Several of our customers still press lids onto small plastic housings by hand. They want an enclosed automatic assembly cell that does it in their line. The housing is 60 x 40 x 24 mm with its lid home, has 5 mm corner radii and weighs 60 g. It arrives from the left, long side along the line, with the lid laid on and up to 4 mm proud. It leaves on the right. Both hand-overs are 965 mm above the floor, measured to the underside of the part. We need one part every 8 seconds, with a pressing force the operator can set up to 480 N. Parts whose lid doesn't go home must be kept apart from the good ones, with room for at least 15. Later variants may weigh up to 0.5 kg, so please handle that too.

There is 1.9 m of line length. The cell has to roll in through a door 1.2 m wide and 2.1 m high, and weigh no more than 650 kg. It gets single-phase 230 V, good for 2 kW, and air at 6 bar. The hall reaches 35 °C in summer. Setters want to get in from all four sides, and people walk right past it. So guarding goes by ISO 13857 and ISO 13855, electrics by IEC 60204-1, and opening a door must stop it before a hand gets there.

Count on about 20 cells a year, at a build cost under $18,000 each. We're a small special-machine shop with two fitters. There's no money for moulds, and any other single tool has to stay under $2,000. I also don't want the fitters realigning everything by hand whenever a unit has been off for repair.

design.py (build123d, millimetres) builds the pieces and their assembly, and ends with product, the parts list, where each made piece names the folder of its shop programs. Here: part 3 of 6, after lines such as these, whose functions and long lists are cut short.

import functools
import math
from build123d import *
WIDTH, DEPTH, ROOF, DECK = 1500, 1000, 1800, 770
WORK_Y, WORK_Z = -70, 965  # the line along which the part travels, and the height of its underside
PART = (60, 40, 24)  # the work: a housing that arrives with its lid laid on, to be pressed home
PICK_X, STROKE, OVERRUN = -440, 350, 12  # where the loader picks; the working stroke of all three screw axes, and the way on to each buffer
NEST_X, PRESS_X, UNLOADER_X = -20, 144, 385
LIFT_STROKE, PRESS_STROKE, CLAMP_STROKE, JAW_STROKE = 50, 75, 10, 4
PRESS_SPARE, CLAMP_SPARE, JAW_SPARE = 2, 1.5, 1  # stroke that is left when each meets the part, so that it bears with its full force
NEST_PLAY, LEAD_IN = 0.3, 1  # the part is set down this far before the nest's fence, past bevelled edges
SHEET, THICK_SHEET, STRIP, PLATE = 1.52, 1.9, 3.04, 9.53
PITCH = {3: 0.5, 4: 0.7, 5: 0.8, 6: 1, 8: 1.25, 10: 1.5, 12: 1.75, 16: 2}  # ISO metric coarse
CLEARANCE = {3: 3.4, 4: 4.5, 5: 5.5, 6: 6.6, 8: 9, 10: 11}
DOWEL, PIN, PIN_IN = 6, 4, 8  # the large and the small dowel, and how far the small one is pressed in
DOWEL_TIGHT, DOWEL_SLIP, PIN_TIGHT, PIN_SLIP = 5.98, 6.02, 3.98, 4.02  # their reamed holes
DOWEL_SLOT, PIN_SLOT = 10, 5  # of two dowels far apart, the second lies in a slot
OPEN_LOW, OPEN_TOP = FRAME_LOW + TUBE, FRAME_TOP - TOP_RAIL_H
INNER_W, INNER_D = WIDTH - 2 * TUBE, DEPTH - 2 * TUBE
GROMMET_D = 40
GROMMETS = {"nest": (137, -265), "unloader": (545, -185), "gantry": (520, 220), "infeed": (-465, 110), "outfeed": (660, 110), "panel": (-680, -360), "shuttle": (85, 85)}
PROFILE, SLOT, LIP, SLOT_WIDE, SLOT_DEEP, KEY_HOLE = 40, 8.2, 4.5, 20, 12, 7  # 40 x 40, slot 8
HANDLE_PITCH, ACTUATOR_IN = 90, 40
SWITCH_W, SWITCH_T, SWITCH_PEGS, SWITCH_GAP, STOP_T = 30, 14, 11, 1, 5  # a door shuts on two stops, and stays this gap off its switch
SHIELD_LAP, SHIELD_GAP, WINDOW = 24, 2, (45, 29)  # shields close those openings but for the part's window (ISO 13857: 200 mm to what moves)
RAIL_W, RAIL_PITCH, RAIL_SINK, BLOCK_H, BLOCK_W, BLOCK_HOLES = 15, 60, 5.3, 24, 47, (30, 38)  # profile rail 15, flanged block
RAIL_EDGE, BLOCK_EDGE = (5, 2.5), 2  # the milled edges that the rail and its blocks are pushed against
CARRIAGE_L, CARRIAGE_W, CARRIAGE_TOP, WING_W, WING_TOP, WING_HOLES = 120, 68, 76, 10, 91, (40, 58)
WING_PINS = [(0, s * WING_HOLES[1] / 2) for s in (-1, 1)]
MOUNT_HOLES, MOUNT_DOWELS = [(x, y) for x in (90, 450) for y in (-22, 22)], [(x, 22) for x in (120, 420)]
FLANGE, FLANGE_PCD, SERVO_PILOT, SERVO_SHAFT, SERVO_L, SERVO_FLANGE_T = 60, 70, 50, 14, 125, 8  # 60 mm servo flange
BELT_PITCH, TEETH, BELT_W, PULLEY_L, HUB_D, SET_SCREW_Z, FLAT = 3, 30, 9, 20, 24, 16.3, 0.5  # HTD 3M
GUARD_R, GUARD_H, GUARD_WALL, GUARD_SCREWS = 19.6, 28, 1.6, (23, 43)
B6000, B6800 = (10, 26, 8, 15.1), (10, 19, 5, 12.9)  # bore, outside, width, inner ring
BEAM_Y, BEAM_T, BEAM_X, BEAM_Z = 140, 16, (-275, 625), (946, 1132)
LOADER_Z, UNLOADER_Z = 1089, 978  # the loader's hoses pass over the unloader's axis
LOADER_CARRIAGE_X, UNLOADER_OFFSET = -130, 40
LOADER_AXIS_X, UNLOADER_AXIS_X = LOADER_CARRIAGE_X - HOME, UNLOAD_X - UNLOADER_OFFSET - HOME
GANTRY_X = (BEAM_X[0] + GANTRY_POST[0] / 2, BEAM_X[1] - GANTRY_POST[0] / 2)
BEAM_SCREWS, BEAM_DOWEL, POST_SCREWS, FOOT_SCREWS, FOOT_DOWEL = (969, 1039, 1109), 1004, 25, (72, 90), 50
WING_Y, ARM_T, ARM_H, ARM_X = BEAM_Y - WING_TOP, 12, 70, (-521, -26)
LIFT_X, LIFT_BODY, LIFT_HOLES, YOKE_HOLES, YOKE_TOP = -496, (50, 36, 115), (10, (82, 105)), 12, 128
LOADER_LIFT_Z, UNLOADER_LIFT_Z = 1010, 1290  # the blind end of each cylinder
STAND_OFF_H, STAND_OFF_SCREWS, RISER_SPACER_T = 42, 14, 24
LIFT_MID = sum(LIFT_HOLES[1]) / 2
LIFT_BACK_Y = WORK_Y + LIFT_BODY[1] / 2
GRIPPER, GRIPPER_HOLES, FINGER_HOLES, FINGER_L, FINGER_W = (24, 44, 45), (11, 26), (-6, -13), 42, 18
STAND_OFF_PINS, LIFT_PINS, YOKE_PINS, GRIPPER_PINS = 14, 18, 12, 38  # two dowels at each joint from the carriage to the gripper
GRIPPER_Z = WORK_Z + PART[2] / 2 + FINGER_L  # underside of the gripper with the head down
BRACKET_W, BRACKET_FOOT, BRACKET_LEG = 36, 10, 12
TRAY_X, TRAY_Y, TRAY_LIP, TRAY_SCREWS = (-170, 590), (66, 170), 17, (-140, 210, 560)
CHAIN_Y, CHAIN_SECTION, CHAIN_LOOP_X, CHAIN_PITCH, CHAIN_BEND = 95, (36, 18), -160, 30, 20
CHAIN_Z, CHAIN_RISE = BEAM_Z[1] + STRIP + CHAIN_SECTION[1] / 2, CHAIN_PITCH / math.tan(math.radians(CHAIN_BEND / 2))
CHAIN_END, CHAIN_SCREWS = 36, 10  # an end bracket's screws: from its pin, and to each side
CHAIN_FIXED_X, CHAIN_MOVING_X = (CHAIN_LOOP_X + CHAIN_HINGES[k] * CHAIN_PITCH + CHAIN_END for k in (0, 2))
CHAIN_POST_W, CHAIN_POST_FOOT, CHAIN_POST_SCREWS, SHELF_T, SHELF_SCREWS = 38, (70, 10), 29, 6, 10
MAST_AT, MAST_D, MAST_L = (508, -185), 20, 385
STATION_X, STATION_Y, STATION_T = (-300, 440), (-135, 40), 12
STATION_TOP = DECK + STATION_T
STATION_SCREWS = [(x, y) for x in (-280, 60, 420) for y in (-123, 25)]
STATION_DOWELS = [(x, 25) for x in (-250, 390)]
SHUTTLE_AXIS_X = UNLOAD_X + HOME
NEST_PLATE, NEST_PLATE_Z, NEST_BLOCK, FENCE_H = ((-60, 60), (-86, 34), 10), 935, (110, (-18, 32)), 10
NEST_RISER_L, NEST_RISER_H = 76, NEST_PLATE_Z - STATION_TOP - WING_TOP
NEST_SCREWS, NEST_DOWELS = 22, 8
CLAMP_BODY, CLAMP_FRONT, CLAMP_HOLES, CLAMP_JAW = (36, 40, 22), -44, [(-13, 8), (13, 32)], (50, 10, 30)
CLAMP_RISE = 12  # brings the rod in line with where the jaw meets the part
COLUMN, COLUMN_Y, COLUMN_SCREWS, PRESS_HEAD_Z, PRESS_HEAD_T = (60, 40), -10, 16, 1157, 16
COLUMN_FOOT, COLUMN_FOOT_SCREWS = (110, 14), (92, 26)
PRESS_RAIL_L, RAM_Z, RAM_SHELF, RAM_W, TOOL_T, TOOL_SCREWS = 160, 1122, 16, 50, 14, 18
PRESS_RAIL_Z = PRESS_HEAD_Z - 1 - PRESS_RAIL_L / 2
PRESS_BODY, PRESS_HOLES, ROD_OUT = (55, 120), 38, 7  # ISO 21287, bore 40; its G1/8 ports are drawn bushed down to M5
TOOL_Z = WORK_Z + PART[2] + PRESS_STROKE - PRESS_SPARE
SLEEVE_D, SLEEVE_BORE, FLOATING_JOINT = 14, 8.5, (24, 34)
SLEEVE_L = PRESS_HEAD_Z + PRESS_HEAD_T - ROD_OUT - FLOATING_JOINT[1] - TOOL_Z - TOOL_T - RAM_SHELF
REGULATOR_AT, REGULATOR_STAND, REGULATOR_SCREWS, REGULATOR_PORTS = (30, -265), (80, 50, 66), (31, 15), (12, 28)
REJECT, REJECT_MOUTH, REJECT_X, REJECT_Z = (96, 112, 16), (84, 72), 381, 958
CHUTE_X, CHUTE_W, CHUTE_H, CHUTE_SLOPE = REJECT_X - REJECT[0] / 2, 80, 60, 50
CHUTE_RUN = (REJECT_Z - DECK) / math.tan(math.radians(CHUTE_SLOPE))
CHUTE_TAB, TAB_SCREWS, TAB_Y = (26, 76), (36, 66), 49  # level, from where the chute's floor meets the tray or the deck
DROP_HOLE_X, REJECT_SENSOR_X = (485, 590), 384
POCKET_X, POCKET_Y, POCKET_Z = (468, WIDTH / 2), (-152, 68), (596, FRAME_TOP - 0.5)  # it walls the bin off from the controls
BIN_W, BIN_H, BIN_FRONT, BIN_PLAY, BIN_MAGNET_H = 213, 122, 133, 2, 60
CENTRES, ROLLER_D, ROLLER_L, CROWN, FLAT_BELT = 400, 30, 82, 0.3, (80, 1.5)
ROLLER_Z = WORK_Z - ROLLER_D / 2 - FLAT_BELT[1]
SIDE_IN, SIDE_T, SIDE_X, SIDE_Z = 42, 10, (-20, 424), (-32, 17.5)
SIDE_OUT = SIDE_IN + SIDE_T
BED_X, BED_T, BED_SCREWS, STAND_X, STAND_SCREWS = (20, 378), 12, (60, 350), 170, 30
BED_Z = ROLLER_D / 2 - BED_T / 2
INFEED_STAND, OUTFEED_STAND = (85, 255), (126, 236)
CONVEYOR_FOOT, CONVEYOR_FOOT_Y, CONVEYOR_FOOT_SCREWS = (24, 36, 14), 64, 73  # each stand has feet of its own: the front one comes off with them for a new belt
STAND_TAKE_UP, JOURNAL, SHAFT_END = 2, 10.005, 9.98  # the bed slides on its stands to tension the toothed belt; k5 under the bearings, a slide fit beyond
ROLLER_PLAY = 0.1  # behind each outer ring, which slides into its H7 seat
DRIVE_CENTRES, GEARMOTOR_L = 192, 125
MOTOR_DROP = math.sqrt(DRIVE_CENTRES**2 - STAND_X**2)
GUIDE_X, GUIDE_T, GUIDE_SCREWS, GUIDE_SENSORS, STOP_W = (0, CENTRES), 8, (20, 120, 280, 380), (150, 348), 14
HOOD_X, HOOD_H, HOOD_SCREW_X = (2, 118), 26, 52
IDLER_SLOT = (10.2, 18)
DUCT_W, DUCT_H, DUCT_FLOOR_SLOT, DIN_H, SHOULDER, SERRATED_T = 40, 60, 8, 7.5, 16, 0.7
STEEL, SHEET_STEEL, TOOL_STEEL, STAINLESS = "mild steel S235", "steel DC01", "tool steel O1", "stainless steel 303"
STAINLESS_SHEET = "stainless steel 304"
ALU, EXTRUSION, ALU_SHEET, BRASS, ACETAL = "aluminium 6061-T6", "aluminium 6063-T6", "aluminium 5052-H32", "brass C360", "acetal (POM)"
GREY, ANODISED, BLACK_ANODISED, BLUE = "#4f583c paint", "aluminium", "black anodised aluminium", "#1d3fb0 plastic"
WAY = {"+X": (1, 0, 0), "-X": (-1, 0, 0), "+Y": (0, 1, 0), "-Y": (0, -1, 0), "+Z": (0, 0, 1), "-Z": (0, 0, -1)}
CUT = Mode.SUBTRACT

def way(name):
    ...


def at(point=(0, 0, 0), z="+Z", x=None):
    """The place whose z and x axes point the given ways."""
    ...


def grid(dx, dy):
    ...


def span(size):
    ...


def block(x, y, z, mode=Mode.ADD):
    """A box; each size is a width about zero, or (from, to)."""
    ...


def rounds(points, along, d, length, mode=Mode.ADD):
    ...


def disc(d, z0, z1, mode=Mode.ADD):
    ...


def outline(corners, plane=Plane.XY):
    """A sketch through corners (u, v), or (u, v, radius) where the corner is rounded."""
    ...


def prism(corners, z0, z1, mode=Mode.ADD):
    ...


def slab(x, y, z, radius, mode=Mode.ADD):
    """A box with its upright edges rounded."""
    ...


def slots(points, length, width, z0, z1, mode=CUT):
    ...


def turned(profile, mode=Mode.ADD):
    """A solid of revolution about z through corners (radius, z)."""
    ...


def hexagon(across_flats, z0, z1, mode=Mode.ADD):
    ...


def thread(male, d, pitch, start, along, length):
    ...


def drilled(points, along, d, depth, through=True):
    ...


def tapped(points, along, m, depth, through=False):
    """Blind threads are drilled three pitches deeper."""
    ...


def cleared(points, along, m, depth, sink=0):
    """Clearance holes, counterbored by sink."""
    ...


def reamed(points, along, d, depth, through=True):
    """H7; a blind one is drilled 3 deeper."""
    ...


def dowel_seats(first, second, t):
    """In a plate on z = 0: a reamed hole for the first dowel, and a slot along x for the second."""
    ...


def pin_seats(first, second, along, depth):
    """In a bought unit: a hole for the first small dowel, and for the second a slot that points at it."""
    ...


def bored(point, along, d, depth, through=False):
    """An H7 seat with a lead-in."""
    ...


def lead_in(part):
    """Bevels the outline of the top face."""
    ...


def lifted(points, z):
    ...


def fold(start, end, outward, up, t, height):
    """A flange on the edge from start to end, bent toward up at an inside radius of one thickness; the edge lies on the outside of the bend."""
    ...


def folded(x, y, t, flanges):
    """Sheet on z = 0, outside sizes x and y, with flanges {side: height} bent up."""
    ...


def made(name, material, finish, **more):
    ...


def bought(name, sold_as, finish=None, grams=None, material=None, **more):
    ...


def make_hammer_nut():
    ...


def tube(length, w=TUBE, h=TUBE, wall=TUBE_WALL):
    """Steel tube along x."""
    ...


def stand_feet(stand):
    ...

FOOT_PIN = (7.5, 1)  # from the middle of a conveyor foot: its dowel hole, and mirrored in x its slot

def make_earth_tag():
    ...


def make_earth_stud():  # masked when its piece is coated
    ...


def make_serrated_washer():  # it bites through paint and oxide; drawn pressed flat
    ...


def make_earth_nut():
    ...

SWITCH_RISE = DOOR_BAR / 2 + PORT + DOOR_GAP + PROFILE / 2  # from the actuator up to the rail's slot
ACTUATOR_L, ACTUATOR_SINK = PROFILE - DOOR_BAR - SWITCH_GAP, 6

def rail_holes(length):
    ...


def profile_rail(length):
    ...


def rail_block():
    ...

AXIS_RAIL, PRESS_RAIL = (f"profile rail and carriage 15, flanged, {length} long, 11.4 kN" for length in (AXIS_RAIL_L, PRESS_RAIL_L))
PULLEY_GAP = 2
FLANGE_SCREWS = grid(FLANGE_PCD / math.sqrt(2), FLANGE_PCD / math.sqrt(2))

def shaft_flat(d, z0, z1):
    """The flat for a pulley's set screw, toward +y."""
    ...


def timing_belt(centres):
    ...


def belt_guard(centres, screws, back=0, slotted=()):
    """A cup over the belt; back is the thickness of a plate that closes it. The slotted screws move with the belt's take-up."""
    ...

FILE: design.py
@made("Gantry beam", ALU, ANODISED)
def make_gantry_beam():
    """x across, y the height above the floor; the axes sit on top."""
    with BuildPart() as beam:
        block(BEAM_X, BEAM_Z, (0, BEAM_T))
        cleared([(x, z, BEAM_T) for x in GANTRY_X for z in BEAM_SCREWS], "-Z", 8, BEAM_T, sink=8.5)
        dowel_seats(*[(x, BEAM_DOWEL) for x in GANTRY_X], BEAM_T)
        for x, z in ((LOADER_AXIS_X, LOADER_Z), (UNLOADER_AXIS_X, UNLOADER_Z)):
            cleared([(x + u, z + v, BEAM_T) for u, v in MOUNT_HOLES], "-Z", 6, BEAM_T)
            dowel_seats(*[(x + u, z + v) for u, v in MOUNT_DOWELS], BEAM_T)
        tapped([(x, BEAM_Z[1], BEAM_T / 2) for x in TRAY_SCREWS], "-Y", 5, 10)
    return beam.part


@made("Chain tray", SHEET_STEEL, "#10161c paint")
def make_chain_tray():
    with BuildPart() as tray:
        folded(TRAY_X, TRAY_Y, STRIP, {"-Y": TRAY_LIP, "+Y": TRAY_LIP})
        cleared([(x, BEAM_Y + BEAM_T / 2, STRIP) for x in TRAY_SCREWS], "-Z", 5, STRIP)
        tapped([(CHAIN_FIXED_X, CHAIN_Y + s * CHAIN_SCREWS, STRIP) for s in (-1, 1)], "-Z", 3, STRIP, through=True)
    return tray.part


CHAIN = "cable chain 14 x 27 inside, pitch 30, with end brackets"


def chain_link(eyes, pins):
    """Its eyes are at the origin and its pins one pitch along x; the stops in its side plates are left out"""
    (w, h), middle = CHAIN_SECTION, (CHAIN_PITCH / 2 - 4, CHAIN_PITCH / 2 + 4)
    block(middle, w, h)
    block(middle, w - 8.4, h - 4, CUT)
    for s in (-1, 1):
        if eyes:
            block((0, middle[0]), (s * (w / 2 - 2), s * w / 2), h)
            rounds([(0, s * (w / 2 - 2), 0)], (0, s, 0), h, 2)
            rounds([(0, s * (w / 2 - 2), 0)], (0, s, 0), 6.2, 2, CUT)
        if pins:
            block((middle[1], CHAIN_PITCH), (s * (w / 2 - 4.2), s * (w / 2 - 2.2)), h)
            rounds([(CHAIN_PITCH, s * (w / 2 - 4.2), 0)], (0, s, 0), h, 2)
            rounds([(CHAIN_PITCH, s * (w / 2 - 4.2), 0)], (0, s, 0), 6, 4.2)


def chain_foot(x, side):
    """The screwed plate of an end bracket."""
    w, h = CHAIN_SECTION
    block((CHAIN_PITCH / 2, x + math.copysign(8, x)), w, (side * h / 2, side * (h / 2 - 2)))
    cleared([(x, s * CHAIN_SCREWS, side * h / 2) for s in (-1, 1)], "-Z" if side > 0 else "+Z", 3, 2)


@bought("Chain link", CHAIN, "#0e1630 plastic", 5, "pa6")
def make_chain_link():
    with BuildPart() as link:
        chain_link(True, True)
    return link.part


@bought("Chain fixed end", CHAIN, "#0e1630 plastic", 5, "pa6")
def make_chain_fixed_end():
    with BuildPart() as bracket:
        chain_link(False, True)
        chain_foot(CHAIN_PITCH - CHAIN_END, -1)
    return bracket.part


@bought("Chain moving end", CHAIN, "#0e1630 plastic", 5, "pa6")
def make_chain_moving_end():
    with BuildPart() as bracket:
        chain_link(True, False)
        chain_foot(CHAIN_END, 1)
    return bracket.part


SHELF_Z, ARM_TOP, ARM_MID_Y = CHAIN_Z + CHAIN_RISE - CHAIN_SECTION[1] / 2 - SHELF_T, LOADER_Z + ARM_H / 2, WING_Y - ARM_T / 2


@made("Chain post", ALU, ANODISED)
def make_chain_post():
    """Stands on the arm's top edge, flush with it, so that both pass behind the press column; y is up."""
    with BuildPart() as post:
        (foot, rise), top = CHAIN_POST_FOOT, SHELF_Z - ARM_TOP
        half = [(foot / 2, 0), (foot / 2, rise), (CHAIN_POST_W / 2, rise, 5), (CHAIN_POST_W / 2, top)]
        prism(half + [(-x, *rest) for x, *rest in half[::-1]], *span(ARM_T))
        cleared([(s * CHAIN_POST_SCREWS, 0, 0) for s in (-1, 1)], "+Y", 5, rise)
        tapped([(s * SHELF_SCREWS, top, 0) for s in (-1, 1)], "-Y", 5, 12)
    return post.part


@made("Chain shelf", ALU, ANODISED)
def make_chain_shelf():
    """Reaches back from the post, under the chain's moving end."""
    with BuildPart() as shelf:
        reach = CHAIN_Y - ARM_MID_Y
        slab(CHAIN_POST_W, (-ARM_T / 2 - 2, reach + CHAIN_SECTION[0] / 2), (0, SHELF_T), 2)
        cleared([(s * SHELF_SCREWS, 0, SHELF_T) for s in (-1, 1)], "-Z", 5, SHELF_T)
        tapped([(0, reach + s * CHAIN_SCREWS, SHELF_T) for s in (-1, 1)], "-Z", 3, SHELF_T, through=True)
    return shelf.part


LOADER_STAND_OFF_Z, UNLOADER_STAND_OFF_Z = LOADER_LIFT_Z + LIFT_MID, UNLOADER_LIFT_Z - LIFT_MID
RISER_Y = WING_Y - RISER_SPACER_T


def head_seat(x, y):
    """In an arm: the holes for the carriage's dowels, and for the screws and dowels of a stand-off at x, y."""
    cleared([(x + s * STAND_OFF_SCREWS, y, 0) for s in (-1, 1)], "+Z", 6, ARM_T, sink=6.5)
    reamed(lifted(WING_PINS + [(x, y + s * STAND_OFF_PINS) for s in (-1, 1)], ARM_T), "-Z", PIN_SLIP, ARM_T)


@made("Loader arm", ALU, ANODISED)
def make_loader_arm():
    """About the middle of the carriage."""
    with BuildPart() as arm:
        slab(tuple(x - LOADER_CARRIAGE_X for x in ARM_X), ARM_H, (0, ARM_T), 3)
        cleared(lifted(grid(*WING_HOLES), ARM_T), "-Z", 5, ARM_T, sink=5.5)
        head_seat(LIFT_X - LOADER_CARRIAGE_X, LOADER_STAND_OFF_Z - LOADER_Z)
        tapped([(CHAIN_MOVING_X - LOADER_CARRIAGE_X + s * CHAIN_POST_SCREWS, ARM_H / 2, ARM_T / 2) for s in (-1, 1)], "-Y", 5, 12)
    return arm.part


def stand_off(length):
    with BuildPart() as part:
        block(LIFT_BODY[0], STAND_OFF_H, (0, length))
        extrude(outline([(-15, 22, 7), (15, 22, 7), (15, length - 18, 7), (-15, length - 18, 7)], Plane.XZ), amount=STAND_OFF_H, both=True, mode=CUT)
        tapped([(s * STAND_OFF_SCREWS, 0, 0) for s in (-1, 1)], "+Z", 6, 16)
        tapped(lifted(grid(2 * LIFT_HOLES[0], LIFT_HOLES[1][1] - LIFT_HOLES[1][0]), length), "-Z", 4, 11)
        reamed([(0, s * STAND_OFF_PINS, 0) for s in (-1, 1)], "+Z", PIN_TIGHT, PIN_IN, through=False)
        reamed([(s * LIFT_PINS, 0, length) for s in (-1, 1)], "-Z", PIN_TIGHT, PIN_IN, through=False)
    return part.part


@made("Loader stand-off", ALU, ANODISED)
def make_loader_stand_off():
    return stand_off(WING_Y - ARM_T - LIFT_BACK_Y)


@made("Unloader stand-off", ALU, ANODISED)
def make_unloader_stand_off():
    return stand_off(RISER_Y - ARM_T - LIFT_BACK_Y)


@made("Riser spacer", ALU, ANODISED)
def make_riser_spacer():  # lets the loader's arm pass behind the riser
    with BuildPart() as spacer:
        slab(56, ARM_H, (0, RISER_SPACER_T), 3)
        cleared(lifted(grid(*WING_HOLES), RISER_SPACER_T), "-Z", 5, RISER_SPACER_T)
        reamed(lifted(WING_PINS, RISER_SPACER_T), "-Z", PIN_SLIP, RISER_SPACER_T)
    return spacer.part


@made("Unloader riser", ALU, ANODISED)
def make_unloader_riser():
    """About the middle of the carriage."""
    with BuildPart() as riser:
        mid, left, right = UNLOADER_STAND_OFF_Z - UNLOADER_Z, UNLOADER_OFFSET - LIFT_BODY[0] / 2, UNLOADER_OFFSET + LIFT_BODY[0] / 2
        top = mid + STAND_OFF_H / 2
        prism([(-28, -ARM_H / 2, 3), (28, -ARM_H / 2, 3), (right, ARM_H, 20), (right, top, 3), (left, top, 3), (left, 120, 20), (-28, ARM_H / 2, 20)], 0, ARM_T)
        cleared(lifted(grid(*WING_HOLES), ARM_T), "-Z", 5, ARM_T)
        head_seat(UNLOADER_OFFSET, mid)
    return riser.part


LIFT = "guided air cylinder 20 x 50, two guide rods, two magnetic switches 24 V with M8 plugs, 188 N at 6 bar"
LIFT_PORTS, LIFT_SWITCHES = (10, 66), (15, 15 + LIFT_STROKE)
LIFT_SCREWS = [(s * LIFT_HOLES[0], z) for s in (-1, 1) for z in LIFT_HOLES[1]]


def air_ports(points, along):
    rounds(points, along, 5, 5, CUT)
    for point in points:
        thread(False, 5, 0.8, point, along, 5)


@bought("Lift body", LIFT, "#565a58 paint", 430, "aluminium")
def make_lift_body():
    with BuildPart() as body:
        w, d, length = LIFT_BODY
        slab(w, d, (0, length), 3)
        for z in LIFT_SWITCHES:
            block((-22, -17), (-d / 2 - 4, -d / 2), (z - 11, z + 11))  # magnetic switches
        disc(20.1, 8, 22 + LIFT_STROKE, CUT)
        disc(10.1, 8, length, CUT)
        rounds([(s * 18, 0, length) for s in (-1, 1)], "-Z", 6.1, length - 15, CUT)
        cleared([(x, -d / 2, z) for x, z in LIFT_SCREWS], "+Y", 4, d)
        pin_seats(*[(s * LIFT_PINS, d / 2, LIFT_MID) for s in (-1, 1)], "-Y", PIN_IN + 0.5)
        air_ports([(0, -d / 2, z) for z in LIFT_PORTS], "+Y")
    return body.part


@bought("Lift yoke", LIFT, "aluminium", 150, "steel")
def make_lift_yoke():
    with BuildPart() as yoke:
        slab(LIFT_BODY[0] - 2, LIFT_BODY[1] - 2, (YOKE_TOP - 10, YOKE_TOP), 3)
        disc(10, 22, YOKE_TOP - 10)
        disc(20, 8, 22)
        rounds([(s * 18, 0, 20) for s in (-1, 1)], "+Z", 6, YOKE_TOP - 30)
        tapped([(0, s * YOKE_HOLES, YOKE_TOP) for s in (-1, 1)], "-Z", 5, 10, through=True)
        for x in (-YOKE_PINS, YOKE_PINS):
            pin_seats(*[(x, s * YOKE_HOLES, YOKE_TOP) for s in (-1, 1)], "-Z", 10)
    return yoke.part


def gripper_bracket(corners, leg_face, into_leg, gripper_z, foot_top):
    extrude(outline(corners, Plane.XZ), amount=BRACKET_W / 2, both=True)
    cleared([(0, s * YOKE_HOLES, foot_top) for s in (-1, 1)], "-Z", 5, BRACKET_FOOT)
    tapped([(leg_face, s * GRIPPER_HOLES[0], gripper_z + GRIPPER_HOLES[1]) for s in (-1, 1)], into_leg, 4, BRACKET_LEG, through=True)
    reamed([(YOKE_PINS, s * YOKE_HOLES, foot_top) for s in (-1, 1)], "-Z", PIN_TIGHT, BRACKET_FOOT)
    reamed([(leg_face, s * GRIPPER_HOLES[0], gripper_z + GRIPPER_PINS) for s in (-1, 1)], into_leg, PIN_TIGHT, BRACKET_LEG)


@made("Loader bracket", ALU, ANODISED)
def make_loader_bracket():
    """From the top of the yoke down beside the cylinder."""
    with BuildPart() as bracket:
        face, low = PICK_X - LIFT_X - GRIPPER[0] / 2, GRIPPER_Z - LOADER_LIFT_Z - YOKE_TOP
        corners = [(-24, 0), (face - BRACKET_LEG, 0, 5), (face - BRACKET_LEG, low + 8), (face, low + 8), (face, BRACKET_FOOT, 6), (-24, BRACKET_FOOT)]
        gripper_bracket(corners, face, "-X", low, BRACKET_FOOT)
    return bracket.part


@made("Unloader bracket", ALU, ANODISED)
def make_unloader_bracket():
    """Hangs under the yoke."""
    with BuildPart() as bracket:
        face, low = -GRIPPER[0] / 2, GRIPPER_Z + LIFT_STROKE - UNLOADER_LIFT_Z + YOKE_TOP
        corners = [(24, 0), (face - BRACKET_LEG, 0), (face - BRACKET_LEG, low + 8), (face, low + 8), (face, -BRACKET_FOOT, 5), (24, -BRACKET_FOOT)]
        gripper_bracket(corners, face - BRACKET_LEG, "+X", low, 0)
    return bracket.part


GRIP = "parallel gripper with air cylinder, bore 16, rack and pinion, 2 x 4 mm, 34 N, normally closed: 15 N of grip retention without air, with a magnetic switch 24 V with M8 plug"
GRIPPER_PORTS, JAW_FACE = (21, 37), 14


@bought("Gripper body", GRIP, "aluminium", 110, "aluminium")
def make_gripper_body():
    with BuildPart() as body:
        slab(GRIPPER[0], GRIPPER[1], (0, GRIPPER[2]), 2)
        block(5, (GRIPPER[1] / 2, GRIPPER[1] / 2 + 4), (20, 42))  # magnetic switch
        block(16, 40, (3, 14), CUT)
        block(10, 40, (0, 3), CUT)
        cleared([(GRIPPER[0] / 2, s * GRIPPER_HOLES[0], GRIPPER_HOLES[1]) for s in (-1, 1)], "-X", 4, GRIPPER[0])
        pin_seats(*[(-GRIPPER[0] / 2, s * GRIPPER_HOLES[0], GRIPPER_PINS) for s in (-1, 1)], "+X", PIN_IN + 0.5)
        air_ports([(0, -GRIPPER[1] / 2, z) for z in GRIPPER_PORTS], "+Y")
    return body.part


@bought("Gripper jaw", GRIP, "ground steel", 22, "steel")
def make_gripper_jaw():
    with BuildPart() as jaw:
        block(15.9, (JAW_STROKE, 20), (3.03, 11))
        block(9.9, (JAW_FACE - 7, JAW_FACE), (-17, 3.03))
        block((0.5, 7), (-6, 12), (11.6, 13.95))  # rack
        block((0.5, 7), (JAW_STROKE, 12), (11, 11.6))
        tapped([(0, JAW_FACE, z) for z in FINGER_HOLES], "-Y", 3, 7, through=True)
    return jaw.part


PAD_T, PAD_FACE, PAD_TOP = 1.5, PART[1] / 2 + JAW_STROKE - JAW_SPARE, -28
JAW_GROOVE = (9.92, 2)  # width and depth; it fits the jaw and keeps the finger in line


@made("Finger", TOOL_STEEL, "blackened steel")
def make_finger():  # its shoulder clears a lid that stands as high as the infeed's window lets pass
    with BuildPart() as finger:
        back, (groove, deep) = PAD_FACE + PAD_T, JAW_GROOVE
        corners = [(JAW_FACE, -2), (JAW_FACE + 6, -2), (JAW_FACE + 6, -19.5, 3.5), (PAD_FACE + 5, -19.5, 3), (PAD_FACE + 5, -FINGER_L), (back, -FINGER_L), (back, -23.5, 3.5), (JAW_FACE, -23.5)]
        extrude(outline(corners, Plane.YZ), amount=FINGER_W / 2, both=True)
        for s in (-1, 1):
            block((s * groove / 2, s * FINGER_W / 2), (JAW_FACE - deep, JAW_FACE + 1), (-23.5, -2))
        cleared([(0, JAW_FACE + 6, z) for z in FINGER_HOLES], "-Y", 3, 6)
    return finger.part


@made("Finger pad", "urethane rubber", "black rubber")
def make_finger_pad():  # holds a half-kilo part by the gripper's spring alone
    with BuildPart() as pad:
        back, low = PAD_FACE + PAD_T, -FINGER_L
        extrude(outline([(PAD_FACE, low + 1), (PAD_FACE + 1, low), (back, low), (back, PAD_TOP), (PAD_FACE, PAD_TOP)], Plane.YZ), amount=FINGER_W / 2, both=True)
    return pad.part


ELBOW = (11, 18)  # the tube's axis over the port, and the mouth's reach


@bought("Throttle elbow", "push-in elbow M5, 6 mm tube, with one-way throttle, 10 bar", "#1a2a6a plastic", 7, "pbt")
def make_throttle_elbow():
    with BuildPart() as elbow:
        disc(5, -4, 0)
        hexagon(8, 0, 4)
        disc(10, 4, 17)
        rounds([(0, 0, ELBOW[0])], "+X", 9.6, ELBOW[1])
        rounds([(ELBOW[1], 0, ELBOW[0])], "-X", 6.2, 10, CUT)
        thread(True, 5, 0.8, (0, 0, 0), "-Z", 4)
    return elbow.part


@made("Hose mast", ALU, ANODISED)
def make_hose_mast():
    with BuildPart() as mast:
        disc(MAST_D, 0, MAST_L)
        tapped([(0, 0, 0)], "+Z", 10, 24)
        tapped([(0, 0, MAST_L)], "-Z", 5, 11)
    return mast.part


@made("Hose eye", ALU_SHEET, BLACK_ANODISED)
def make_hose_eye():
    with BuildPart() as eye:
        reach = GROMMETS["unloader"][0] - MAST_AT[0]
        slab((-12, reach + 27), 54, (0, STRIP), 12)
        drilled([(reach, 0, STRIP)], "-Z", GROMMET_D, STRIP)
        cleared([(0, 0, STRIP)], "-Z", 5, STRIP)
    return eye.part


# ================================================================ Station

@made("Station plate", ALU, ANODISED)
def make_station_plate():
    with BuildPart() as plate:
        t = STATION_T
        slab(STATION_X, STATION_Y, (0, t), 6)
        cleared(lifted(STATION_SCREWS, t), "-Z", 8, t)
        dowel_seats(*STATION_DOWELS, t)
        tapped([(SHUTTLE_AXIS_X - x, WORK_Y - y, t) for x, y in MOUNT_HOLES], "-Z", 5, t, through=True)
        dowel_seats(*[(SHUTTLE_AXIS_X - x, WORK_Y - y) for x, y in MOUNT_DOWELS], t)
        column_y = COLUMN_Y + COLUMN[1] / 2
        tapped([(PRESS_X + x, column_y + y, t) for x, y in grid(*COLUMN_FOOT_SCREWS)], "-Z", 6, t, through=True)
        dowel_seats(*[(PRESS_X + x, column_y) for x in span(COLUMN_FOOT_SCREWS[0])], t)
    return plate.part


NEST_PINS = [(s * NEST_DOWELS, -s * 10) for s in (-1, 1)]


@made("Nest riser", ALU, ANODISED)
def make_nest_riser():
    with BuildPart() as riser:
        block(NEST_RISER_L, CARRIAGE_W + 4, (0, 10))
        block(NEST_RISER_L, 40, (10, NEST_RISER_H))
        reamed(lifted(WING_PINS, 0), "+Z", PIN_SLIP, 10)
        cleared(lifted(grid(*WING_HOLES), 10), "-Z", 5, 10)
        tapped([(s * NEST_SCREWS, 0, NEST_RISER_H) for s in (-1, 1)], "-Z", 6, 14)
        reamed(lifted(NEST_PINS, NEST_RISER_H), "-Z", DOWEL_TIGHT, 9, through=False)
    return riser.part

@made("Nest plate", BRASS, "brass")
def make_nest_plate():
    with BuildPart() as plate:
        x, y, t = NEST_PLATE
        slab(x, y, (0, t), 4)
        cleared([(s * NEST_SCREWS, 0, t) for s in (-1, 1)], "-Z", 6, t)
        reamed(lifted(NEST_PINS, t), "-Z", DOWEL_SLIP, t)
        tapped([(u, CLAMP_FRONT - v, t) for u, v in CLAMP_HOLES], "-Z", 4, t, through=True)
    return plate.part


NEST_T = WORK_Z - NEST_PLATE_Z - NEST_PLATE[2]


@made("Nest", BRASS, "brass")
def make_nest():
    with BuildPart() as nest:
        slab(*NEST_BLOCK, (0, NEST_T + FENCE_H), 3)
        slab(PART[0] + 1, (-PART[1], PART[1] / 2 + NEST_PLAY), (NEST_T, NEST_T + FENCE_H), 4, CUT)  # open toward the jaw
        lead_in(nest)
        cleared([(s * NEST_SCREWS, 0, NEST_T) for s in (-1, 1)], "-Z", 6, NEST_T, sink=6.5)
        reamed(lifted(NEST_PINS, NEST_T), "-Z", DOWEL_SLIP, NEST_T)
    return nest.part


@made("Clamp jaw", ACETAL, "white plastic")
def make_clamp_jaw():
    """About the rod's axis; it slides on the nest plate, which keeps it from turning."""
    with BuildPart() as jaw:
        w, t, h = CLAMP_JAW
        low = 0.2 - CLAMP_BODY[2] / 2 - CLAMP_RISE
        block(w, (0, t), (low, low + h))
        cleared([(0, t, 0)], "-Y", 4, t, sink=4.5)
    return jaw.part


@made("Clamp spacer", ALU, ANODISED)
def make_clamp_spacer():
    with BuildPart() as spacer:
        slab(CLAMP_BODY[0], (-CLAMP_BODY[1], 0), (0, CLAMP_RISE), 2)
        cleared([(u, -v, CLAMP_RISE) for u, v in CLAMP_HOLES], "-Z", 4, CLAMP_RISE)
    return spacer.part


CLAMP = "free-mount air cylinder 16 x 10, two magnetic switches 24 V with M8 plugs, 121 N at 6 bar"
CLAMP_ROD_OUT, CLAMP_OPENS = NEST_PLAY - PART[1] / 2 - CLAMP_JAW[1] - CLAMP_FRONT, CLAMP_STROKE - CLAMP_SPARE
CLAMP_PORTS = [-v for u, v in CLAMP_HOLES]


@bought("Clamp body", CLAMP, "aluminium", 75, "aluminium")
def make_clamp_body():
    with BuildPart() as body:
        w, length, h = CLAMP_BODY
        slab(w, h, (-length, 0), 1.5)
        for s in (-1, 1):
            block((s * w / 2, s * (w / 2 + 4)), 5, (-30, -8))  # magnetic switches
        disc(16.1, -18 - CLAMP_STROKE, -12, CUT)
        disc(8.1, -12, 0, CUT)
        cleared([(u, -h / 2, -v) for u, v in CLAMP_HOLES], "+Y", 4, h)
        air_ports([(0, -h / 2, z) for z in CLAMP_PORTS], "+Y")
    return body.part


@bought("Clamp rod", CLAMP, "stainless steel", 15, "stainless steel")
def make_clamp_rod():
    with BuildPart() as rod:
        disc(16, -18 - CLAMP_SPARE, -12 - CLAMP_SPARE)
        disc(8, -12 - CLAMP_SPARE, CLAMP_ROD_OUT)
        tapped([(0, 0, CLAMP_ROD_OUT)], "-Z", 4, 9)
    return rod.part


@bought("Workpiece", "housing with its lid, the part that the cell assembles", "#8a6a1c plastic", 60, "abs", prop=True)
def make_workpiece():
    with BuildPart() as work:
        slab(PART[0], PART[1], (0, PART[2] - 4), 5)
        slab(PART[0] - 4, PART[1] - 4, (PART[2] - 4, PART[2]), 3)
    return work.part


COLUMN_H = PRESS_HEAD_Z - STATION_TOP


@made("Press column", ALU, ANODISED)
def make_press_column():
    with BuildPart() as column:
        foot, rise = COLUMN_FOOT
        half = [(foot / 2, 0), (foot / 2, rise), (COLUMN[0] / 2, rise, 10), (COLUMN[0] / 2, COLUMN_H)]
        extrude(outline(half + [(-x, *rest) for x, *rest in half[::-1]], Plane.XZ), amount=COLUMN[1] / 2, both=True)
        cleared(lifted(grid(*COLUMN_FOOT_SCREWS), 0), "+Z", 6, rise)
        reamed([(x, 0, 0) for x in span(COLUMN_FOOT_SCREWS[0])], "+Z", DOWEL_TIGHT, rise)
        tapped([(s * COLUMN_SCREWS, 0, COLUMN_H) for s in (-1, 1)], "-Z", 8, 21)
        front, middle = -COLUMN[1] / 2, PRESS_RAIL_Z - STATION_TOP
        block((RAIL_W / 2, RAIL_W / 2 + RAIL_EDGE[0]), (front - RAIL_EDGE[1], front + 1), (middle - PRESS_RAIL_L / 2, middle + PRESS_RAIL_L / 2))  # the rail is pushed against it
        tapped([(0, -COLUMN[1] / 2, PRESS_RAIL_Z - STATION_TOP + z) for z in rail_holes(PRESS_RAIL_L)], "+Y", 4, 12)
    return column.part


@made("Press head", ALU, ANODISED)
def make_press_head():
    """About the cylinder's axis."""
    with BuildPart() as head:
        t = PRESS_HEAD_T
        slab(COLUMN[0], (-COLUMN[0] / 2, COLUMN_Y + COLUMN[1] - WORK_Y), (0, t), 3)
        drilled([(0, 0, t)], "-Z", 17, t)
        cleared(lifted(grid(PRESS_HOLES, PRESS_HOLES), t), "-Z", 6, t)
        cleared([(s * COLUMN_SCREWS, COLUMN_Y + COLUMN[1] / 2 - WORK_Y, t) for s in (-1, 1)], "-Z", 8, t)
    return head.part


@bought("Press rail", PRESS_RAIL, "ground steel", 230, "bearing steel")
def make_press_rail():
    return profile_rail(PRESS_RAIL_L)


@bought("Press rail block", PRESS_RAIL, "ground steel", 170, "bearing steel")
def make_press_rail_block():
    return rail_block()


RAM_BACK = COLUMN_Y - BLOCK_H - WORK_Y


@made("Ram", ALU, ANODISED)
def make_ram():
    """About the cylinder's axis, its underside on z = 0."""
    with BuildPart() as ram:
        mid = RAM_Z - TOOL_Z - TOOL_T
        corners = [(-22, 0), (RAM_BACK, 0), (RAM_BACK, mid + 24), (RAM_BACK - 10, mid + 24), (RAM_BACK - 10, RAM_SHELF, 7), (-22, RAM_SHELF)]
        extrude(outline(corners, Plane.YZ), amount=RAM_W / 2, both=True)
        block((BLOCK_W / 2, BLOCK_W / 2 + RAIL_EDGE[0]), (RAM_BACK - 10, RAM_BACK + BLOCK_EDGE), (mid - 18, mid + 18))  # pushed against the side of the rail's block
        cleared([(x, RAM_BACK - 10, mid + z) for z, x in grid(*BLOCK_HOLES)], "+Y", 5, 10)
        cleared([(0, 0, 0)], "+Z", 8, RAM_SHELF, sink=10)
        cleared([(s * TOOL_SCREWS, 0, 0) for s in (-1, 1)], "+Z", 5, RAM_SHELF)
    return ram.part


@made("Ram sleeve", STAINLESS, "stainless steel")
def make_ram_sleeve():
    with BuildPart() as sleeve:
        disc(SLEEVE_D, 0, SLEEVE_L)
        chamfer(sleeve.edges().filter_by(GeomType.CIRCLE), 0.5)
        disc(SLEEVE_BORE, 0, SLEEVE_L, CUT)
    return sleeve.part


@made("Press tool", TOOL_STEEL, "blackened steel")
def make_press_tool():
    with BuildPart() as tool:
        slab(PART[0] - 4, PART[1] - 4, (0, TOOL_T), 3)
        tapped([(s * TOOL_SCREWS, 0, TOOL_T) for s in (-1, 1)], "-Z", 5, TOOL_T, through=True)
    return tool.part


PRESS = "compact air cylinder 40 x 75, inside thread M8, ports M5, two magnetic switches 24 V with M8 plugs, 754 N at 6 bar"
PRESS_PORTS, PRESS_SWITCHES = (10, PRESS_BODY[1] - 10), (26, 26 + PRESS_STROKE - PRESS_SPARE)


@bought("Press cylinder", PRESS, "#565a58 paint", 560, "aluminium")
def make_press_cylinder():
    with BuildPart() as body:
        side, length = PRESS_BODY
        slab(side, side, (0, length), 4.7)
        for z in PRESS_SWITCHES:
            block((8, 13), (side / 2, side / 2 + 4), (z - 11, z + 11))  # magnetic switches
        disc(40.1, 12, 32 + PRESS_STROKE, CUT)
        disc(12.1, 12, length, CUT)
        tapped(lifted(grid(PRESS_HOLES, PRESS_HOLES), length), "-Z", 6, 12)
        air_ports([(0, side / 2, z) for z in PRESS_PORTS], "-Y")
    return body.part


@bought("Press rod", PRESS, "stainless steel", 140, "stainless steel")
def make_press_rod():
    with BuildPart() as rod:
        disc(40, 12, 32)
        disc(12, 32, PRESS_BODY[1] + ROD_OUT)
        tapped([(0, 0, PRESS_BODY[1] + ROD_OUT)], "-Z", 8, 14)
    return rod.part


@bought("Floating joint", "floating joint M8 for a compact cylinder, 0.5 mm off centre, 5 degrees, 1.1 kN", "black steel", 70, "steel")
def make_floating_joint():  # the rail alone guides the ram
    with BuildPart() as joint:
        d, length = FLOATING_JOINT
        turned([(0, 0), (d / 2 - 1, 0), (d / 2, 1), (d / 2, length - 13), (d / 2 - 2, length - 11), (0, length - 11)])
        hexagon(13, length - 11, length)
        disc(8, length, length + 11)
        thread(True, 8, PITCH[8], (0, 0, length), "+Z", 11)
        tapped([(0, 0, 0)], "+Z", 8, 12)
    return joint.part


@made("Reject tray", "phenolic laminate", "#5a1c1c plastic")
def make_reject_tray():
    """The open mouth of the chute."""
    with BuildPart() as tray:
        w, d, h = REJECT
        slab(w, d, (0, h), 4)
        slab(*REJECT_MOUTH, (0, h), 7, CUT)
        tapped([(x - w / 2, s * TAB_Y, 0) for x in TAB_SCREWS for s in (-1, 1)], "+Z", 4, 10.5)
        tapped([(REJECT_SENSOR_X - REJECT_X, TAB_Y, h)], "-Z", 3, 8)
    return tray.part


CHUTE_PLACE = at((CHUTE_X, WORK_Y, REJECT_Z)) * Rotation(0, CHUTE_SLOPE, 0)


@made("Reject chute", STAINLESS_SHEET, "stainless steel")
def make_reject_chute():
    """x down the slope. Its sides are cut level at both ends, where tabs turn out under the tray and onto the deck."""
    with BuildPart() as chute:
        t, slope = SHEET, math.radians(CHUTE_SLOPE)
        level, down = Vector(math.cos(slope), 0, math.sin(slope)), Vector(math.sin(slope), 0, -math.cos(slope))
        ends = [(Vector(0, 0, 0), down), (Vector(CHUTE_RUN / math.cos(slope), 0, 0), -down)]

        def edge(end, z):
            """Where the tab's bend begins, at the height z of the side."""
            origin, inward = end
            return origin.X + (2 * t - z * inward.Z) / inward.X

        stub = 3 * t
        folded(tuple(edge(end, stub) for end in ends), CHUTE_W, t, {"+Y": stub, "-Y": stub})
        side = [(edge(ends[k], z), z) for k, z in ((0, stub), (1, stub), (1, CHUTE_H), (0, CHUTE_H))]
        for s in (-1, 1):
            inner = Vector(0, s * (CHUTE_W / 2 - t), 0)
            extrude(outline(side, Plane.XZ.offset(-inner.Y)), amount=t, dir=(0, s, 0))
            for origin, inward in ends:
                fold(*[origin + inner + inward * 2 * t + level * x for x in CHUTE_TAB], -inward, (0, s, 0), t, REJECT[1] / 2 - abs(inner.Y))
                cleared([origin + level * x + Vector(0, s * TAB_Y, 0) for x in TAB_SCREWS], tuple(inward), 4, t)
    return chute.part


BIN_Y, BIN_Z = sum(POCKET_Y) / 2, POCKET_Z[0] + SHEET
BIN_X = (POCKET_X[0] + SWITCH_GAP + ACTUATOR_L, WIDTH / 2 + SHEET + THICK_SHEET)


@made("Bin pocket", SHEET_STEEL, GREY)
def make_bin_pocket():  # open to the right wall, and notched round the frame's top rail
    with BuildPart() as pocket:
        high, magnet = POCKET_Z[1] - POCKET_Z[0], SHEET + BIN_MAGNET_H
        folded(POCKET_X, POCKET_Y[1] - POCKET_Y[0], SHEET, dict.fromkeys(("-X", "+Y", "-Y"), high))
        block((INNER_W / 2, WIDTH / 2), DEPTH, (OPEN_TOP - POCKET_Z[0], high), CUT)
        drilled([(POCKET_X[0], 0, magnet)], "+X", 21, SHEET)
        cleared([(POCKET_X[0], 0, magnet + SWITCH_RISE)], "+X", 5, SHEET)
        drilled([(POCKET_X[0], s * SWITCH_PEGS, magnet + SWITCH_RISE) for s in (-1, 1)], "+X", SLOT, SHEET)
    return pocket.part


@made("Reject bin", SHEET_STEEL, GREY)
def make_reject_bin():  # 6.5 litres: the controller stops the cell after 20 rejects, before their heap reaches the rim. Its taller front stops on the wall
    with BuildPart() as box:
        folded(BIN_X, BIN_W, THICK_SHEET, {"+X": BIN_FRONT, **dict.fromkeys(("-X", "+Y", "-Y"), BIN_H)})
        cleared([(BIN_X[0], 0, BIN_MAGNET_H)], "+X", 5, THICK_SHEET)
        cleared([(BIN_X[1], y, BIN_H / 2) for y in span(HANDLE_PITCH)], "-X", 4, THICK_SHEET)
    return box.part


REGULATOR_HOLES = [(s * REGULATOR_SCREWS[1], s * REGULATOR_SCREWS[1]) for s in (-1, 1)]


@made("Regulator stand", ALU, BLACK_ANODISED)
def make_regulator_stand():
    with BuildPart() as stand:
        w, d, h = REGULATOR_STAND
        slab(w, d, (0, h), 3)
        cleared([(s * REGULATOR_SCREWS[0], 0, h) for s in (-1, 1)], "-Z", 6, h, sink=h - 14)
        tapped(lifted(REGULATOR_HOLES, h), "-Z", 4, 12)
    return stand.part


@bought("Press regulator", "precision air regulator with gauge, back-flow and lockable upper stop, 6 mm push-in ports, 0 to 8 bar", "chrome", 260, "aluminium")
def make_press_regulator():
    with BuildPart() as regulator:
        slab(42, 42, (0, 40), 3)
        turned([(0, 40), (13, 40), (9, 54), (9, 58), (13, 58), (13, 76, 2), (0, 76)])
        rounds([(0, -21, 24)], "-Y", 14, 8)
        rounds([(0, -29, 24)], "-Y", 42, 20)
        rounds([(0, -49, 24)], "+Y", 36, 2, CUT)
        rounds([(21, 0, z) for z in REGULATOR_PORTS], "+X", 12, 12)
        cleared(lifted(REGULATOR_HOLES, 40), "-Z", 4, 40)
    return regulator.part


# ================================================================ Conveyors

def conveyor_side(hand):
    with BuildPart() as side:
        inner, outer, mid = hand * SIDE_IN, hand * SIDE_OUT, hand * (SIDE_IN + SIDE_T / 2)
        outward = "+Y" if hand > 0 else "-Y"
        plane = Plane.XZ.offset(-mid)
        extrude(outline([(SIDE_X[0], SIDE_Z[0], 10), (SIDE_X[1], SIDE_Z[0], 10), (SIDE_X[1], SIDE_Z[1], 3), (SIDE_X[0], SIDE_Z[1], 3)], plane), amount=SIDE_T / 2, both=True)
        with BuildSketch(plane):
            with Locations((CENTRES, 0)):
                SlotOverall(IDLER_SLOT[1], IDLER_SLOT[0])
        extrude(amount=SIDE_T, both=True, mode=CUT)
        drilled([(0, inner, 0)], outward, 22, SIDE_T)
        bored((0, inner, 0), outward, B6000[1], B6000[2] + ROLLER_PLAY)
        cleared([(x, inner, BED_Z) for x in BED_HOLES], outward, 5, SIDE_T)
        cleared([(SIDE_X[1], mid, 0)], "-X", 4, SIDE_X[1] - CENTRES - IDLER_SLOT[1] / 2 + 1)
        tapped([(x, mid, SIDE_Z[1]) for x in (*GUIDE_SCREWS, CENTRES + STOP_W / 2)], "-Z", 4, 7.5)
        tapped([Vector(STAND_X, inner, -MOTOR_DROP) + DRIVE_LINE * FAR_GUARD_SCREW], outward, 4, SIDE_T, through=True)
    return side.part


STAND_HOLES = (STAND_X - STAND_SCREWS, STAND_X + STAND_SCREWS)
BED_HOLES = (*BED_SCREWS, *STAND_HOLES)
STAND_LOW = DECK + CONVEYOR_FOOT[2] - ROLLER_Z
STAND_OUT = SIDE_OUT + SIDE_T
DRIVE_LINE = Vector(-STAND_X, 0, MOTOR_DROP).normalized()  # from the motor to the drive roller


@made("Conveyor side left", ALU, ANODISED)
def make_conveyor_side_left():
    return conveyor_side(1)


@made("Conveyor side right", ALU, ANODISED)
def make_conveyor_side_right():
    return conveyor_side(-1)


@made("Conveyor bed", ALU, ANODISED)
def make_conveyor_bed():
    with BuildPart() as bed:
        block(BED_X, 2 * SIDE_IN, (BED_Z - BED_T / 2, BED_Z + BED_T / 2))
        for s, inward in ((1, "-Y"), (-1, "+Y")):
            tapped([(x, s * SIDE_IN, BED_Z) for x in BED_HOLES], inward, 5, 12)
    return bed.part


def stand_plate(stand, hand, motor):
    """The plate behind carries the gearmotor; the one in front has a window for it."""
    with BuildPart() as plate:
        (left, right), leg, mid = stand, CONVEYOR_FOOT[0], hand * (SIDE_OUT + SIDE_T / 2)
        outer, inward, arch = hand * STAND_OUT, "-Y" if hand > 0 else "+Y", STAND_LOW + 24
        corners = [(left, STAND_LOW), (left + leg, STAND_LOW), (left + leg, arch, 10), (right - leg, arch, 10), (right - leg, STAND_LOW), (right, STAND_LOW), (right, SIDE_Z[1], 6), (left, SIDE_Z[1], 6)]
        extrude(outline(corners, Plane.XZ.offset(-mid)), amount=SIDE_T / 2, both=True)
        centre = Vector(STAND_X, outer, -MOTOR_DROP)
        if motor:
            drilled([centre], inward, 25, SIDE_T)
            cleared([centre + Vector(x, 0, z) for x, z in FLANGE_SCREWS], inward, 5, SIDE_T, sink=5.5)
            tapped([centre + DRIVE_LINE * s for s in GUARD_SCREWS], inward, 4, SIDE_T, through=True)
        else:
            rounds([centre], inward, 62, SIDE_T, CUT)
        with BuildSketch(Plane.XZ.offset(-mid)):
            with Locations(*[(x, BED_Z) for x in STAND_HOLES]):
                SlotOverall(CLEARANCE[5] + 2 * STAND_TAKE_UP, CLEARANCE[5])
        extrude(amount=SIDE_T, both=True, mode=CUT)
        tapped([(x, mid, STAND_LOW) for x in stand_feet(stand)], "+Z", 5, 14)
    return plate.part


@made("Infeed motor stand", ALU, ANODISED)
def make_infeed_motor_stand():
    return stand_plate(INFEED_STAND, 1, True)


@made("Infeed front stand", ALU, ANODISED)
def make_infeed_front_stand():
    return stand_plate(INFEED_STAND, -1, False)


@made("Outfeed motor stand", ALU, ANODISED)
def make_outfeed_motor_stand():
    return stand_plate(OUTFEED_STAND, -1, True)


@made("Outfeed front stand", ALU, ANODISED)
def make_outfeed_front_stand():
    return stand_plate(OUTFEED_STAND, 1, False)


@made("Conveyor foot", ALU, BLACK_ANODISED)
def make_conveyor_foot():
    with BuildPart() as foot:
        w, d, t = CONVEYOR_FOOT
        slab(w, d, (0, t), 3)
        cleared([(0, SIDE_OUT + SIDE_T / 2 - CONVEYOR_FOOT_Y, 0)], "+Z", 5, t, sink=5.5)
        cleared([(0, CONVEYOR_FOOT_SCREWS - CONVEYOR_FOOT_Y, 0)], "+Z", 6, t)
        reamed([(*FOOT_PIN, t)], "-Z", PIN_SLIP, t)
        slots([(-FOOT_PIN[0], FOOT_PIN[1])], PIN_SLOT, PIN_SLIP, 0, t)
    return foot.part


GUIDE_IN, GUIDE_OUT, GUIDE_SENSOR_Y = PART[1] / 2 + 0.5, SIDE_OUT + 2, 36
GUIDE_MID = sum(GUIDE_X) / 2


@made("Belt guide", ACETAL, "white plastic")
def make_belt_guide():
    """About the belt's centre line, with a lead-in at each end and along the top; it serves on either side."""
    with BuildPart() as guide:
        end = (GUIDE_X[1] - GUIDE_X[0]) / 2
        prism([(-end, GUIDE_OUT), (-end, GUIDE_IN + 4), (15 - end, GUIDE_IN), (end - 15, GUIDE_IN), (end, GUIDE_IN + 4), (end, GUIDE_OUT)], 0, GUIDE_T)
        lead_in(guide)
        cleared([(x - GUIDE_MID, SIDE_IN + SIDE_T / 2, GUIDE_T) for x in GUIDE_SCREWS], "-Z", 4, GUIDE_T, sink=4.5)
        tapped([(s * (x - GUIDE_MID), GUIDE_SENSOR_Y, GUIDE_T) for x in GUIDE_SENSORS for s in (-1, 1)], "-Z", 3, GUIDE_T, through=True)
    return guide.part


@made("Part stop", ACETAL, "#d9d98a plastic")
def make_part_stop():
    with BuildPart() as stop:
        block(STOP_W, 2 * GUIDE_OUT, (0, GUIDE_T))
        cleared([(0, s * (SIDE_IN + SIDE_T / 2), GUIDE_T) for s in (-1, 1)], "-Z", 4, GUIDE_T, sink=4.5)
    return stop.part


@made("Outfeed hood", ACETAL, "white plastic")
def make_outfeed_hood():  # lengthens the part's window, so that fingers stay 200 mm from the unloader
    with BuildPart() as hood:
        slab(HOOD_X, 2 * GUIDE_OUT, (0, HOOD_H), 3)
        block(HOOD_X, WINDOW[0], (0, WORK_Z + WINDOW[1] - ROLLER_Z - SIDE_Z[1] - GUIDE_T), CUT)
        cleared([(HOOD_SCREW_X, s * GUIDE_SENSOR_Y, HOOD_H) for s in (-1, 1)], "-Z", 3, HOOD_H, sink=HOOD_H - 13)
    return hood.part


@bought("Part sensor", "diffuse photoelectric sensor 24 V 15 mA, 50 mm range, lead with M8 plug", "black plastic", 15, "pbt")
def make_part_sensor():
    with BuildPart() as sensor:
        block(16, 24, (0, 10))
        rounds([(0, -12, 5)], "-Y", 7, 1)
        cleared([(0, 0, 10)], "-Z", 3, 10)
    return sensor.part


ROLLER_END, ROLLER_FLAT = STAND_OUT + PULLEY_GAP + PULLEY_L, 10


def crowned(length):
    """The roller's face from one end to the other: straight in the middle half, tapered toward the ends."""
    r = ROLLER_D / 2
    return [(r - CROWN, -length / 2), (r, -length / 4), (r, length / 4), (r - CROWN, length / 2)]


def drive_roller_profile():
    j, end, shoulder, half, seat = JOURNAL / 2, SHAFT_END / 2, 7, ROLLER_L / 2, SIDE_IN + B6000[2]
    return [(j - 0.5, -SIDE_OUT), (j, 0.5 - SIDE_OUT), (j, -SIDE_IN), (shoulder, -SIDE_IN), (shoulder, -half), *crowned(ROLLER_L), (shoulder, half), (shoulder, SIDE_IN),
            (j, SIDE_IN), (j, seat), (end, seat + 1), (end, ROLLER_END - 0.5), (end - 0.5, ROLLER_END)]


@made("Drive roller", STAINLESS, "stainless steel")
def make_drive_roller():
    with BuildPart() as roller:
        turned([(0, -SIDE_OUT), *drive_roller_profile(), (0, ROLLER_END)])
        shaft_flat(B6000[0], ROLLER_END - ROLLER_FLAT, ROLLER_END)
    return roller.part


IDLER_L, IDLER_BORE, IDLER_COLLAR = FLAT_BELT[0], 16.5, 12
IDLER_SEAT = IDLER_L / 2 - B6800[2]
IDLER_SEAT_D = B6800[1] - 0.01  # M7, as the outer ring turns


@made("Idler roller", ALU, ANODISED)
def make_idler_roller():
    with BuildPart() as roller:
        r = IDLER_SEAT_D / 2
        seat = [(r + 0.4, IDLER_L / 2), (r, IDLER_L / 2 - 0.4), (r, IDLER_SEAT), (IDLER_BORE / 2, IDLER_SEAT)]
        turned([*crowned(IDLER_L), *seat, *[(r, -z) for r, z in seat[::-1]]])
    return roller.part


@made("Idler shaft", STAINLESS, "stainless steel")
def make_idler_shaft():
    with BuildPart() as shaft:
        j = SHAFT_END / 2  # the standing inner rings slide on
        end = [(IDLER_COLLAR / 2, IDLER_SEAT), (j, IDLER_SEAT), (j, SIDE_OUT - 0.5), (j - 0.5, SIDE_OUT), (0, SIDE_OUT)]
        turned(end + [(r, -z) for r, z in end[::-1]])
        tapped([(j, 0, s * (SIDE_IN + SIDE_T / 2)) for s in (-1, 1)], "-X", 4, SHAFT_END, through=True)
    return shaft.part


@bought("Conveyor belt", "endless conveyor belt, polyurethane on a polyester ply, 80 x 1.5, 894 long", "#cfe8d2 rubber", 130, "rubber", flexible=True)
def make_conveyor_belt():  # the tension screws stretch it 0.3 %, which is 1.3 mm at the idler; drawn unstretched
    with BuildPart() as belt:
        w, t = FLAT_BELT
        slots([(CENTRES / 2, 0)], CENTRES + ROLLER_D + 2 * t, ROLLER_D + 2 * t, -w / 2, w / 2, Mode.ADD)
        slots([(CENTRES / 2, 0)], CENTRES + ROLLER_D, ROLLER_D, -w / 2, w / 2)
    return belt.part


GEARMOTOR = "brushless gear motor 24 V 25 W, 60 frame, 25:1, 2 N m, 3 N m starting, 100 rpm, lead with plug"


@bought("Gearmotor case", GEARMOTOR, "#1c2226 paint", 900, "aluminium")
def make_gearmotor_case():
    with BuildPart() as case:
        slab(FLANGE, FLANGE, (-45, 0), 4)
        turned([(0, -45), (29, -45), (29, -GEARMOTOR_L, 5), (0, -GEARMOTOR_L)])
        disc(24.9, 0, 2)
        disc(24.2, -20.05, -9.95, CUT)
        disc(10.1, -10, 2, CUT)
        tapped(lifted(FLANGE_SCREWS, 0), "-Z", 5, 12)
    return case.part


@bought("Gearmotor shaft", GEARMOTOR, "bright steel", 80, "steel")
def make_gearmotor_shaft():
    with BuildPart() as shaft:
        disc(24, -20, -10)
        disc(10, -10, 32)
        shaft_flat(10, 20, 32)
    return shaft.part


@bought("Conveyor drive belt", "timing belt round-tooth 3 mm, 9 wide, endless, 474 long, 158 teeth", "black rubber", 9, "rubber", flexible=True)
def make_conveyor_drive_belt():
    return timing_belt(DRIVE_CENTRES)


FAR_GUARD_SCREW, PULLEY_SHIFT = DRIVE_CENTRES - 30, 1  # the pulleys stand further out, clear of the guard's back


@made("Conveyor belt guard", "PA12", "#2c3034 plastic")
def make_conveyor_belt_guard():
    return belt_guard(DRIVE_CENTRES, GUARD_SCREWS, THICK_SHEET, [FAR_GUARD_SCREW])


@made("Belt guard back", SHEET_STEEL, "#2c3034 paint")
def make_belt_guard_back():  # shuts the guard from end to end, but for 3 mm round each shaft
    with BuildPart() as plate:
        t = THICK_SHEET
        slots([(DRIVE_CENTRES / 2, 0)], DRIVE_CENTRES + 2 * GUARD_R, 2 * GUARD_R, 0, t, Mode.ADD)
        drilled([(x, 0, t) for x in (0, DRIVE_CENTRES)], "-Z", 16, t)
        cleared([(x, 0, t) for x in GUARD_SCREWS], "-Z", 4, t)
        slots([(FAR_GUARD_SCREW, 0)], CLEARANCE[4] + 2 * STAND_TAKE_UP, CLEARANCE[4], 0, t)
    return plate.part


@bought("Guard stand-off", "hexagon stand-off M4 x 10, male and female, 7 across flats, steel", "zinc steel", 3.4, "steel")
def make_guard_stand_off():  # holds the belt guard's far end to the conveyor's side
    with BuildPart() as part:
        hexagon(7, 0, SIDE_T)
        disc(4, -8, 0)
        thread(True, 4, PITCH[4], (0, 0, 0), "-Z", 8)
        tapped([(0, 0, SIDE_T)], "-Z", 4, 6)
    return part.part


# ================================================================ Putting it together

PLACES, BODIES, SCREWS, LEADS, AXES = {}, {"frame": []}, {}, {}, {}
JOINS, JOINTS, STOPS, COUPLES, DRIVES, TOOLS, LOOPS, GROUPS = [], [], [], [], [], [], [], []
SCREW_KINDS = {"Cap": "ISO4762", "Button": "ISO7380", "Countersunk": "ISO10642", "Set": "ISO4026"}
BACK = {name: {"+": "-", "-": "+"}[name[0]] + name[1] for name in WAY}


def listed(vector):
    return [round(value, 4) + 0 for value in vector]


class Kit:
    """Pieces that are put together in order, in coordinates of their own."""

    def __init__(self, name, place=Location(), body="frame"):
        self.name, self.place, self.body, self.steps = name, place, body, []

    def point(self, point):
        return listed((self.place * Location(tuple(point))).position)

    def way(self, along):
        return listed(Vector(self.point(way(along))) - Vector(self.point((0, 0, 0))))

    def kit(self, name, place=Location(), body=None):
        return Kit(f"{self.name} {name}".strip(), self.place * place, body or self.body)

    def copy(self, piece, place=Location(), body=None):
        name = getattr(piece, "name", piece)
        PLACES.setdefault(name, []).append(self.place * place)
        copy = f"{name}-{len(PLACES[name])}"
        BODIES.setdefault(body or self.body, []).append(copy)
        return copy

    def step(self, copies, side, travel):
        self.steps.append({"put": list(copies), "from": self.way(side), "travel": travel})
        return copies

    def fit(self, piece, place=Location(), side="+Z", travel=120, body=None):
        return self.step([self.copy(piece, place, body)], side, travel)[0]

    def unit(self, parts, place, side="+Z", travel=120):
        """A bought unit: its (piece, body) parts go in together."""
        return self.step([self.copy(piece, place, body) for piece, body in parts], side, travel)

    def wind(self, piece, place):
        copy = self.copy(piece, place, "frame")
        self.steps.append({"put": [copy], "in_place": "wound"})  # an endless belt, slipped over its pulleys before it is tensioned
        return copy

    def screws(self, kind, m, length, points, along, body=None, travel=None):
        """On the axes, heads, station and conveyors they go in with medium threadlocker."""
        name = f"{kind} screw M{m}x{length}"
        SCREWS[name] = {"bought": f"{SCREW_KINDS[kind]} M{m}x{length}"}
        return self.step([self.copy(name, at(tuple(point), -way(along)), body) for point in points], -way(along), travel or length + 2)

    def dowels(self, piece, points, outward, tight, deep=PIN_IN, body=None):
        """Pressed so deep into the copy tight, at these points of its face."""
        pins = [self.copy(piece, at(Vector(point) - way(outward) * deep, outward), body) for point in points]
        for pin in self.step(pins, outward, deep + 2):
            join("press", pin, tight)

    def hammer_nut(self, face, outward, slot):
        """Dropped into the slot under that point of a profile's face, and turned a quarter."""
        seat = Vector(face) - way(outward) * LIP
        self.fit(make_hammer_nut, at(seat, outward, slot), outward, 30, "frame")
        self.steps[-1]["turn"] = {"at": self.point(seat), "axis": self.way(outward), "angle": 90}

    def rivet_nut(self, piece, place, tube):
        join("stake", self.fit(piece, place, place.z_axis.direction, 15), tube)  # pulled up after coating until its neck folds behind the wall

    def earth_tag(self, name, place, serrated=False):
        if serrated:
            self.fit(make_serrated_washer, place, place.z_axis.direction, 20)
            place *= Location((0, 0, SERRATED_T))
        self.fit(make_earth_tag, place, place.z_axis.direction, 20)
        self.lead(name + " earth", (place * Location((0, -20, 2.5))).position, -place.y_axis.direction)

    def earth_stud(self, name, place, sheet):
        join("weld", self.fit(make_earth_stud, place, place.z_axis.direction, 20), sheet)
        self.earth_tag(name, place * Location((0, 0, 1)))
        self.fit(make_earth_nut, place * Location((0, 0, 2)), place.z_axis.direction, 20)

    def take(self, kit, side="+Z", travel=200):
        GROUPS.append({"group": kit.name, "steps": kit.steps})
        self.step(["@" + kit.name], side, travel)

    def lead(self, name, point, outward):
        """Notes where a cable or hose leaves a piece."""
        LEADS.setdefault(name, []).append((Vector(self.point(point)), Vector(self.way(outward))))

    def joint(self, name, kind, on, moves, point, axis, **more):
        JOINTS.append({"name": name, "type": kind, "on": on, "moves": moves, "at": self.point(point), "axis": self.way(axis), **more})
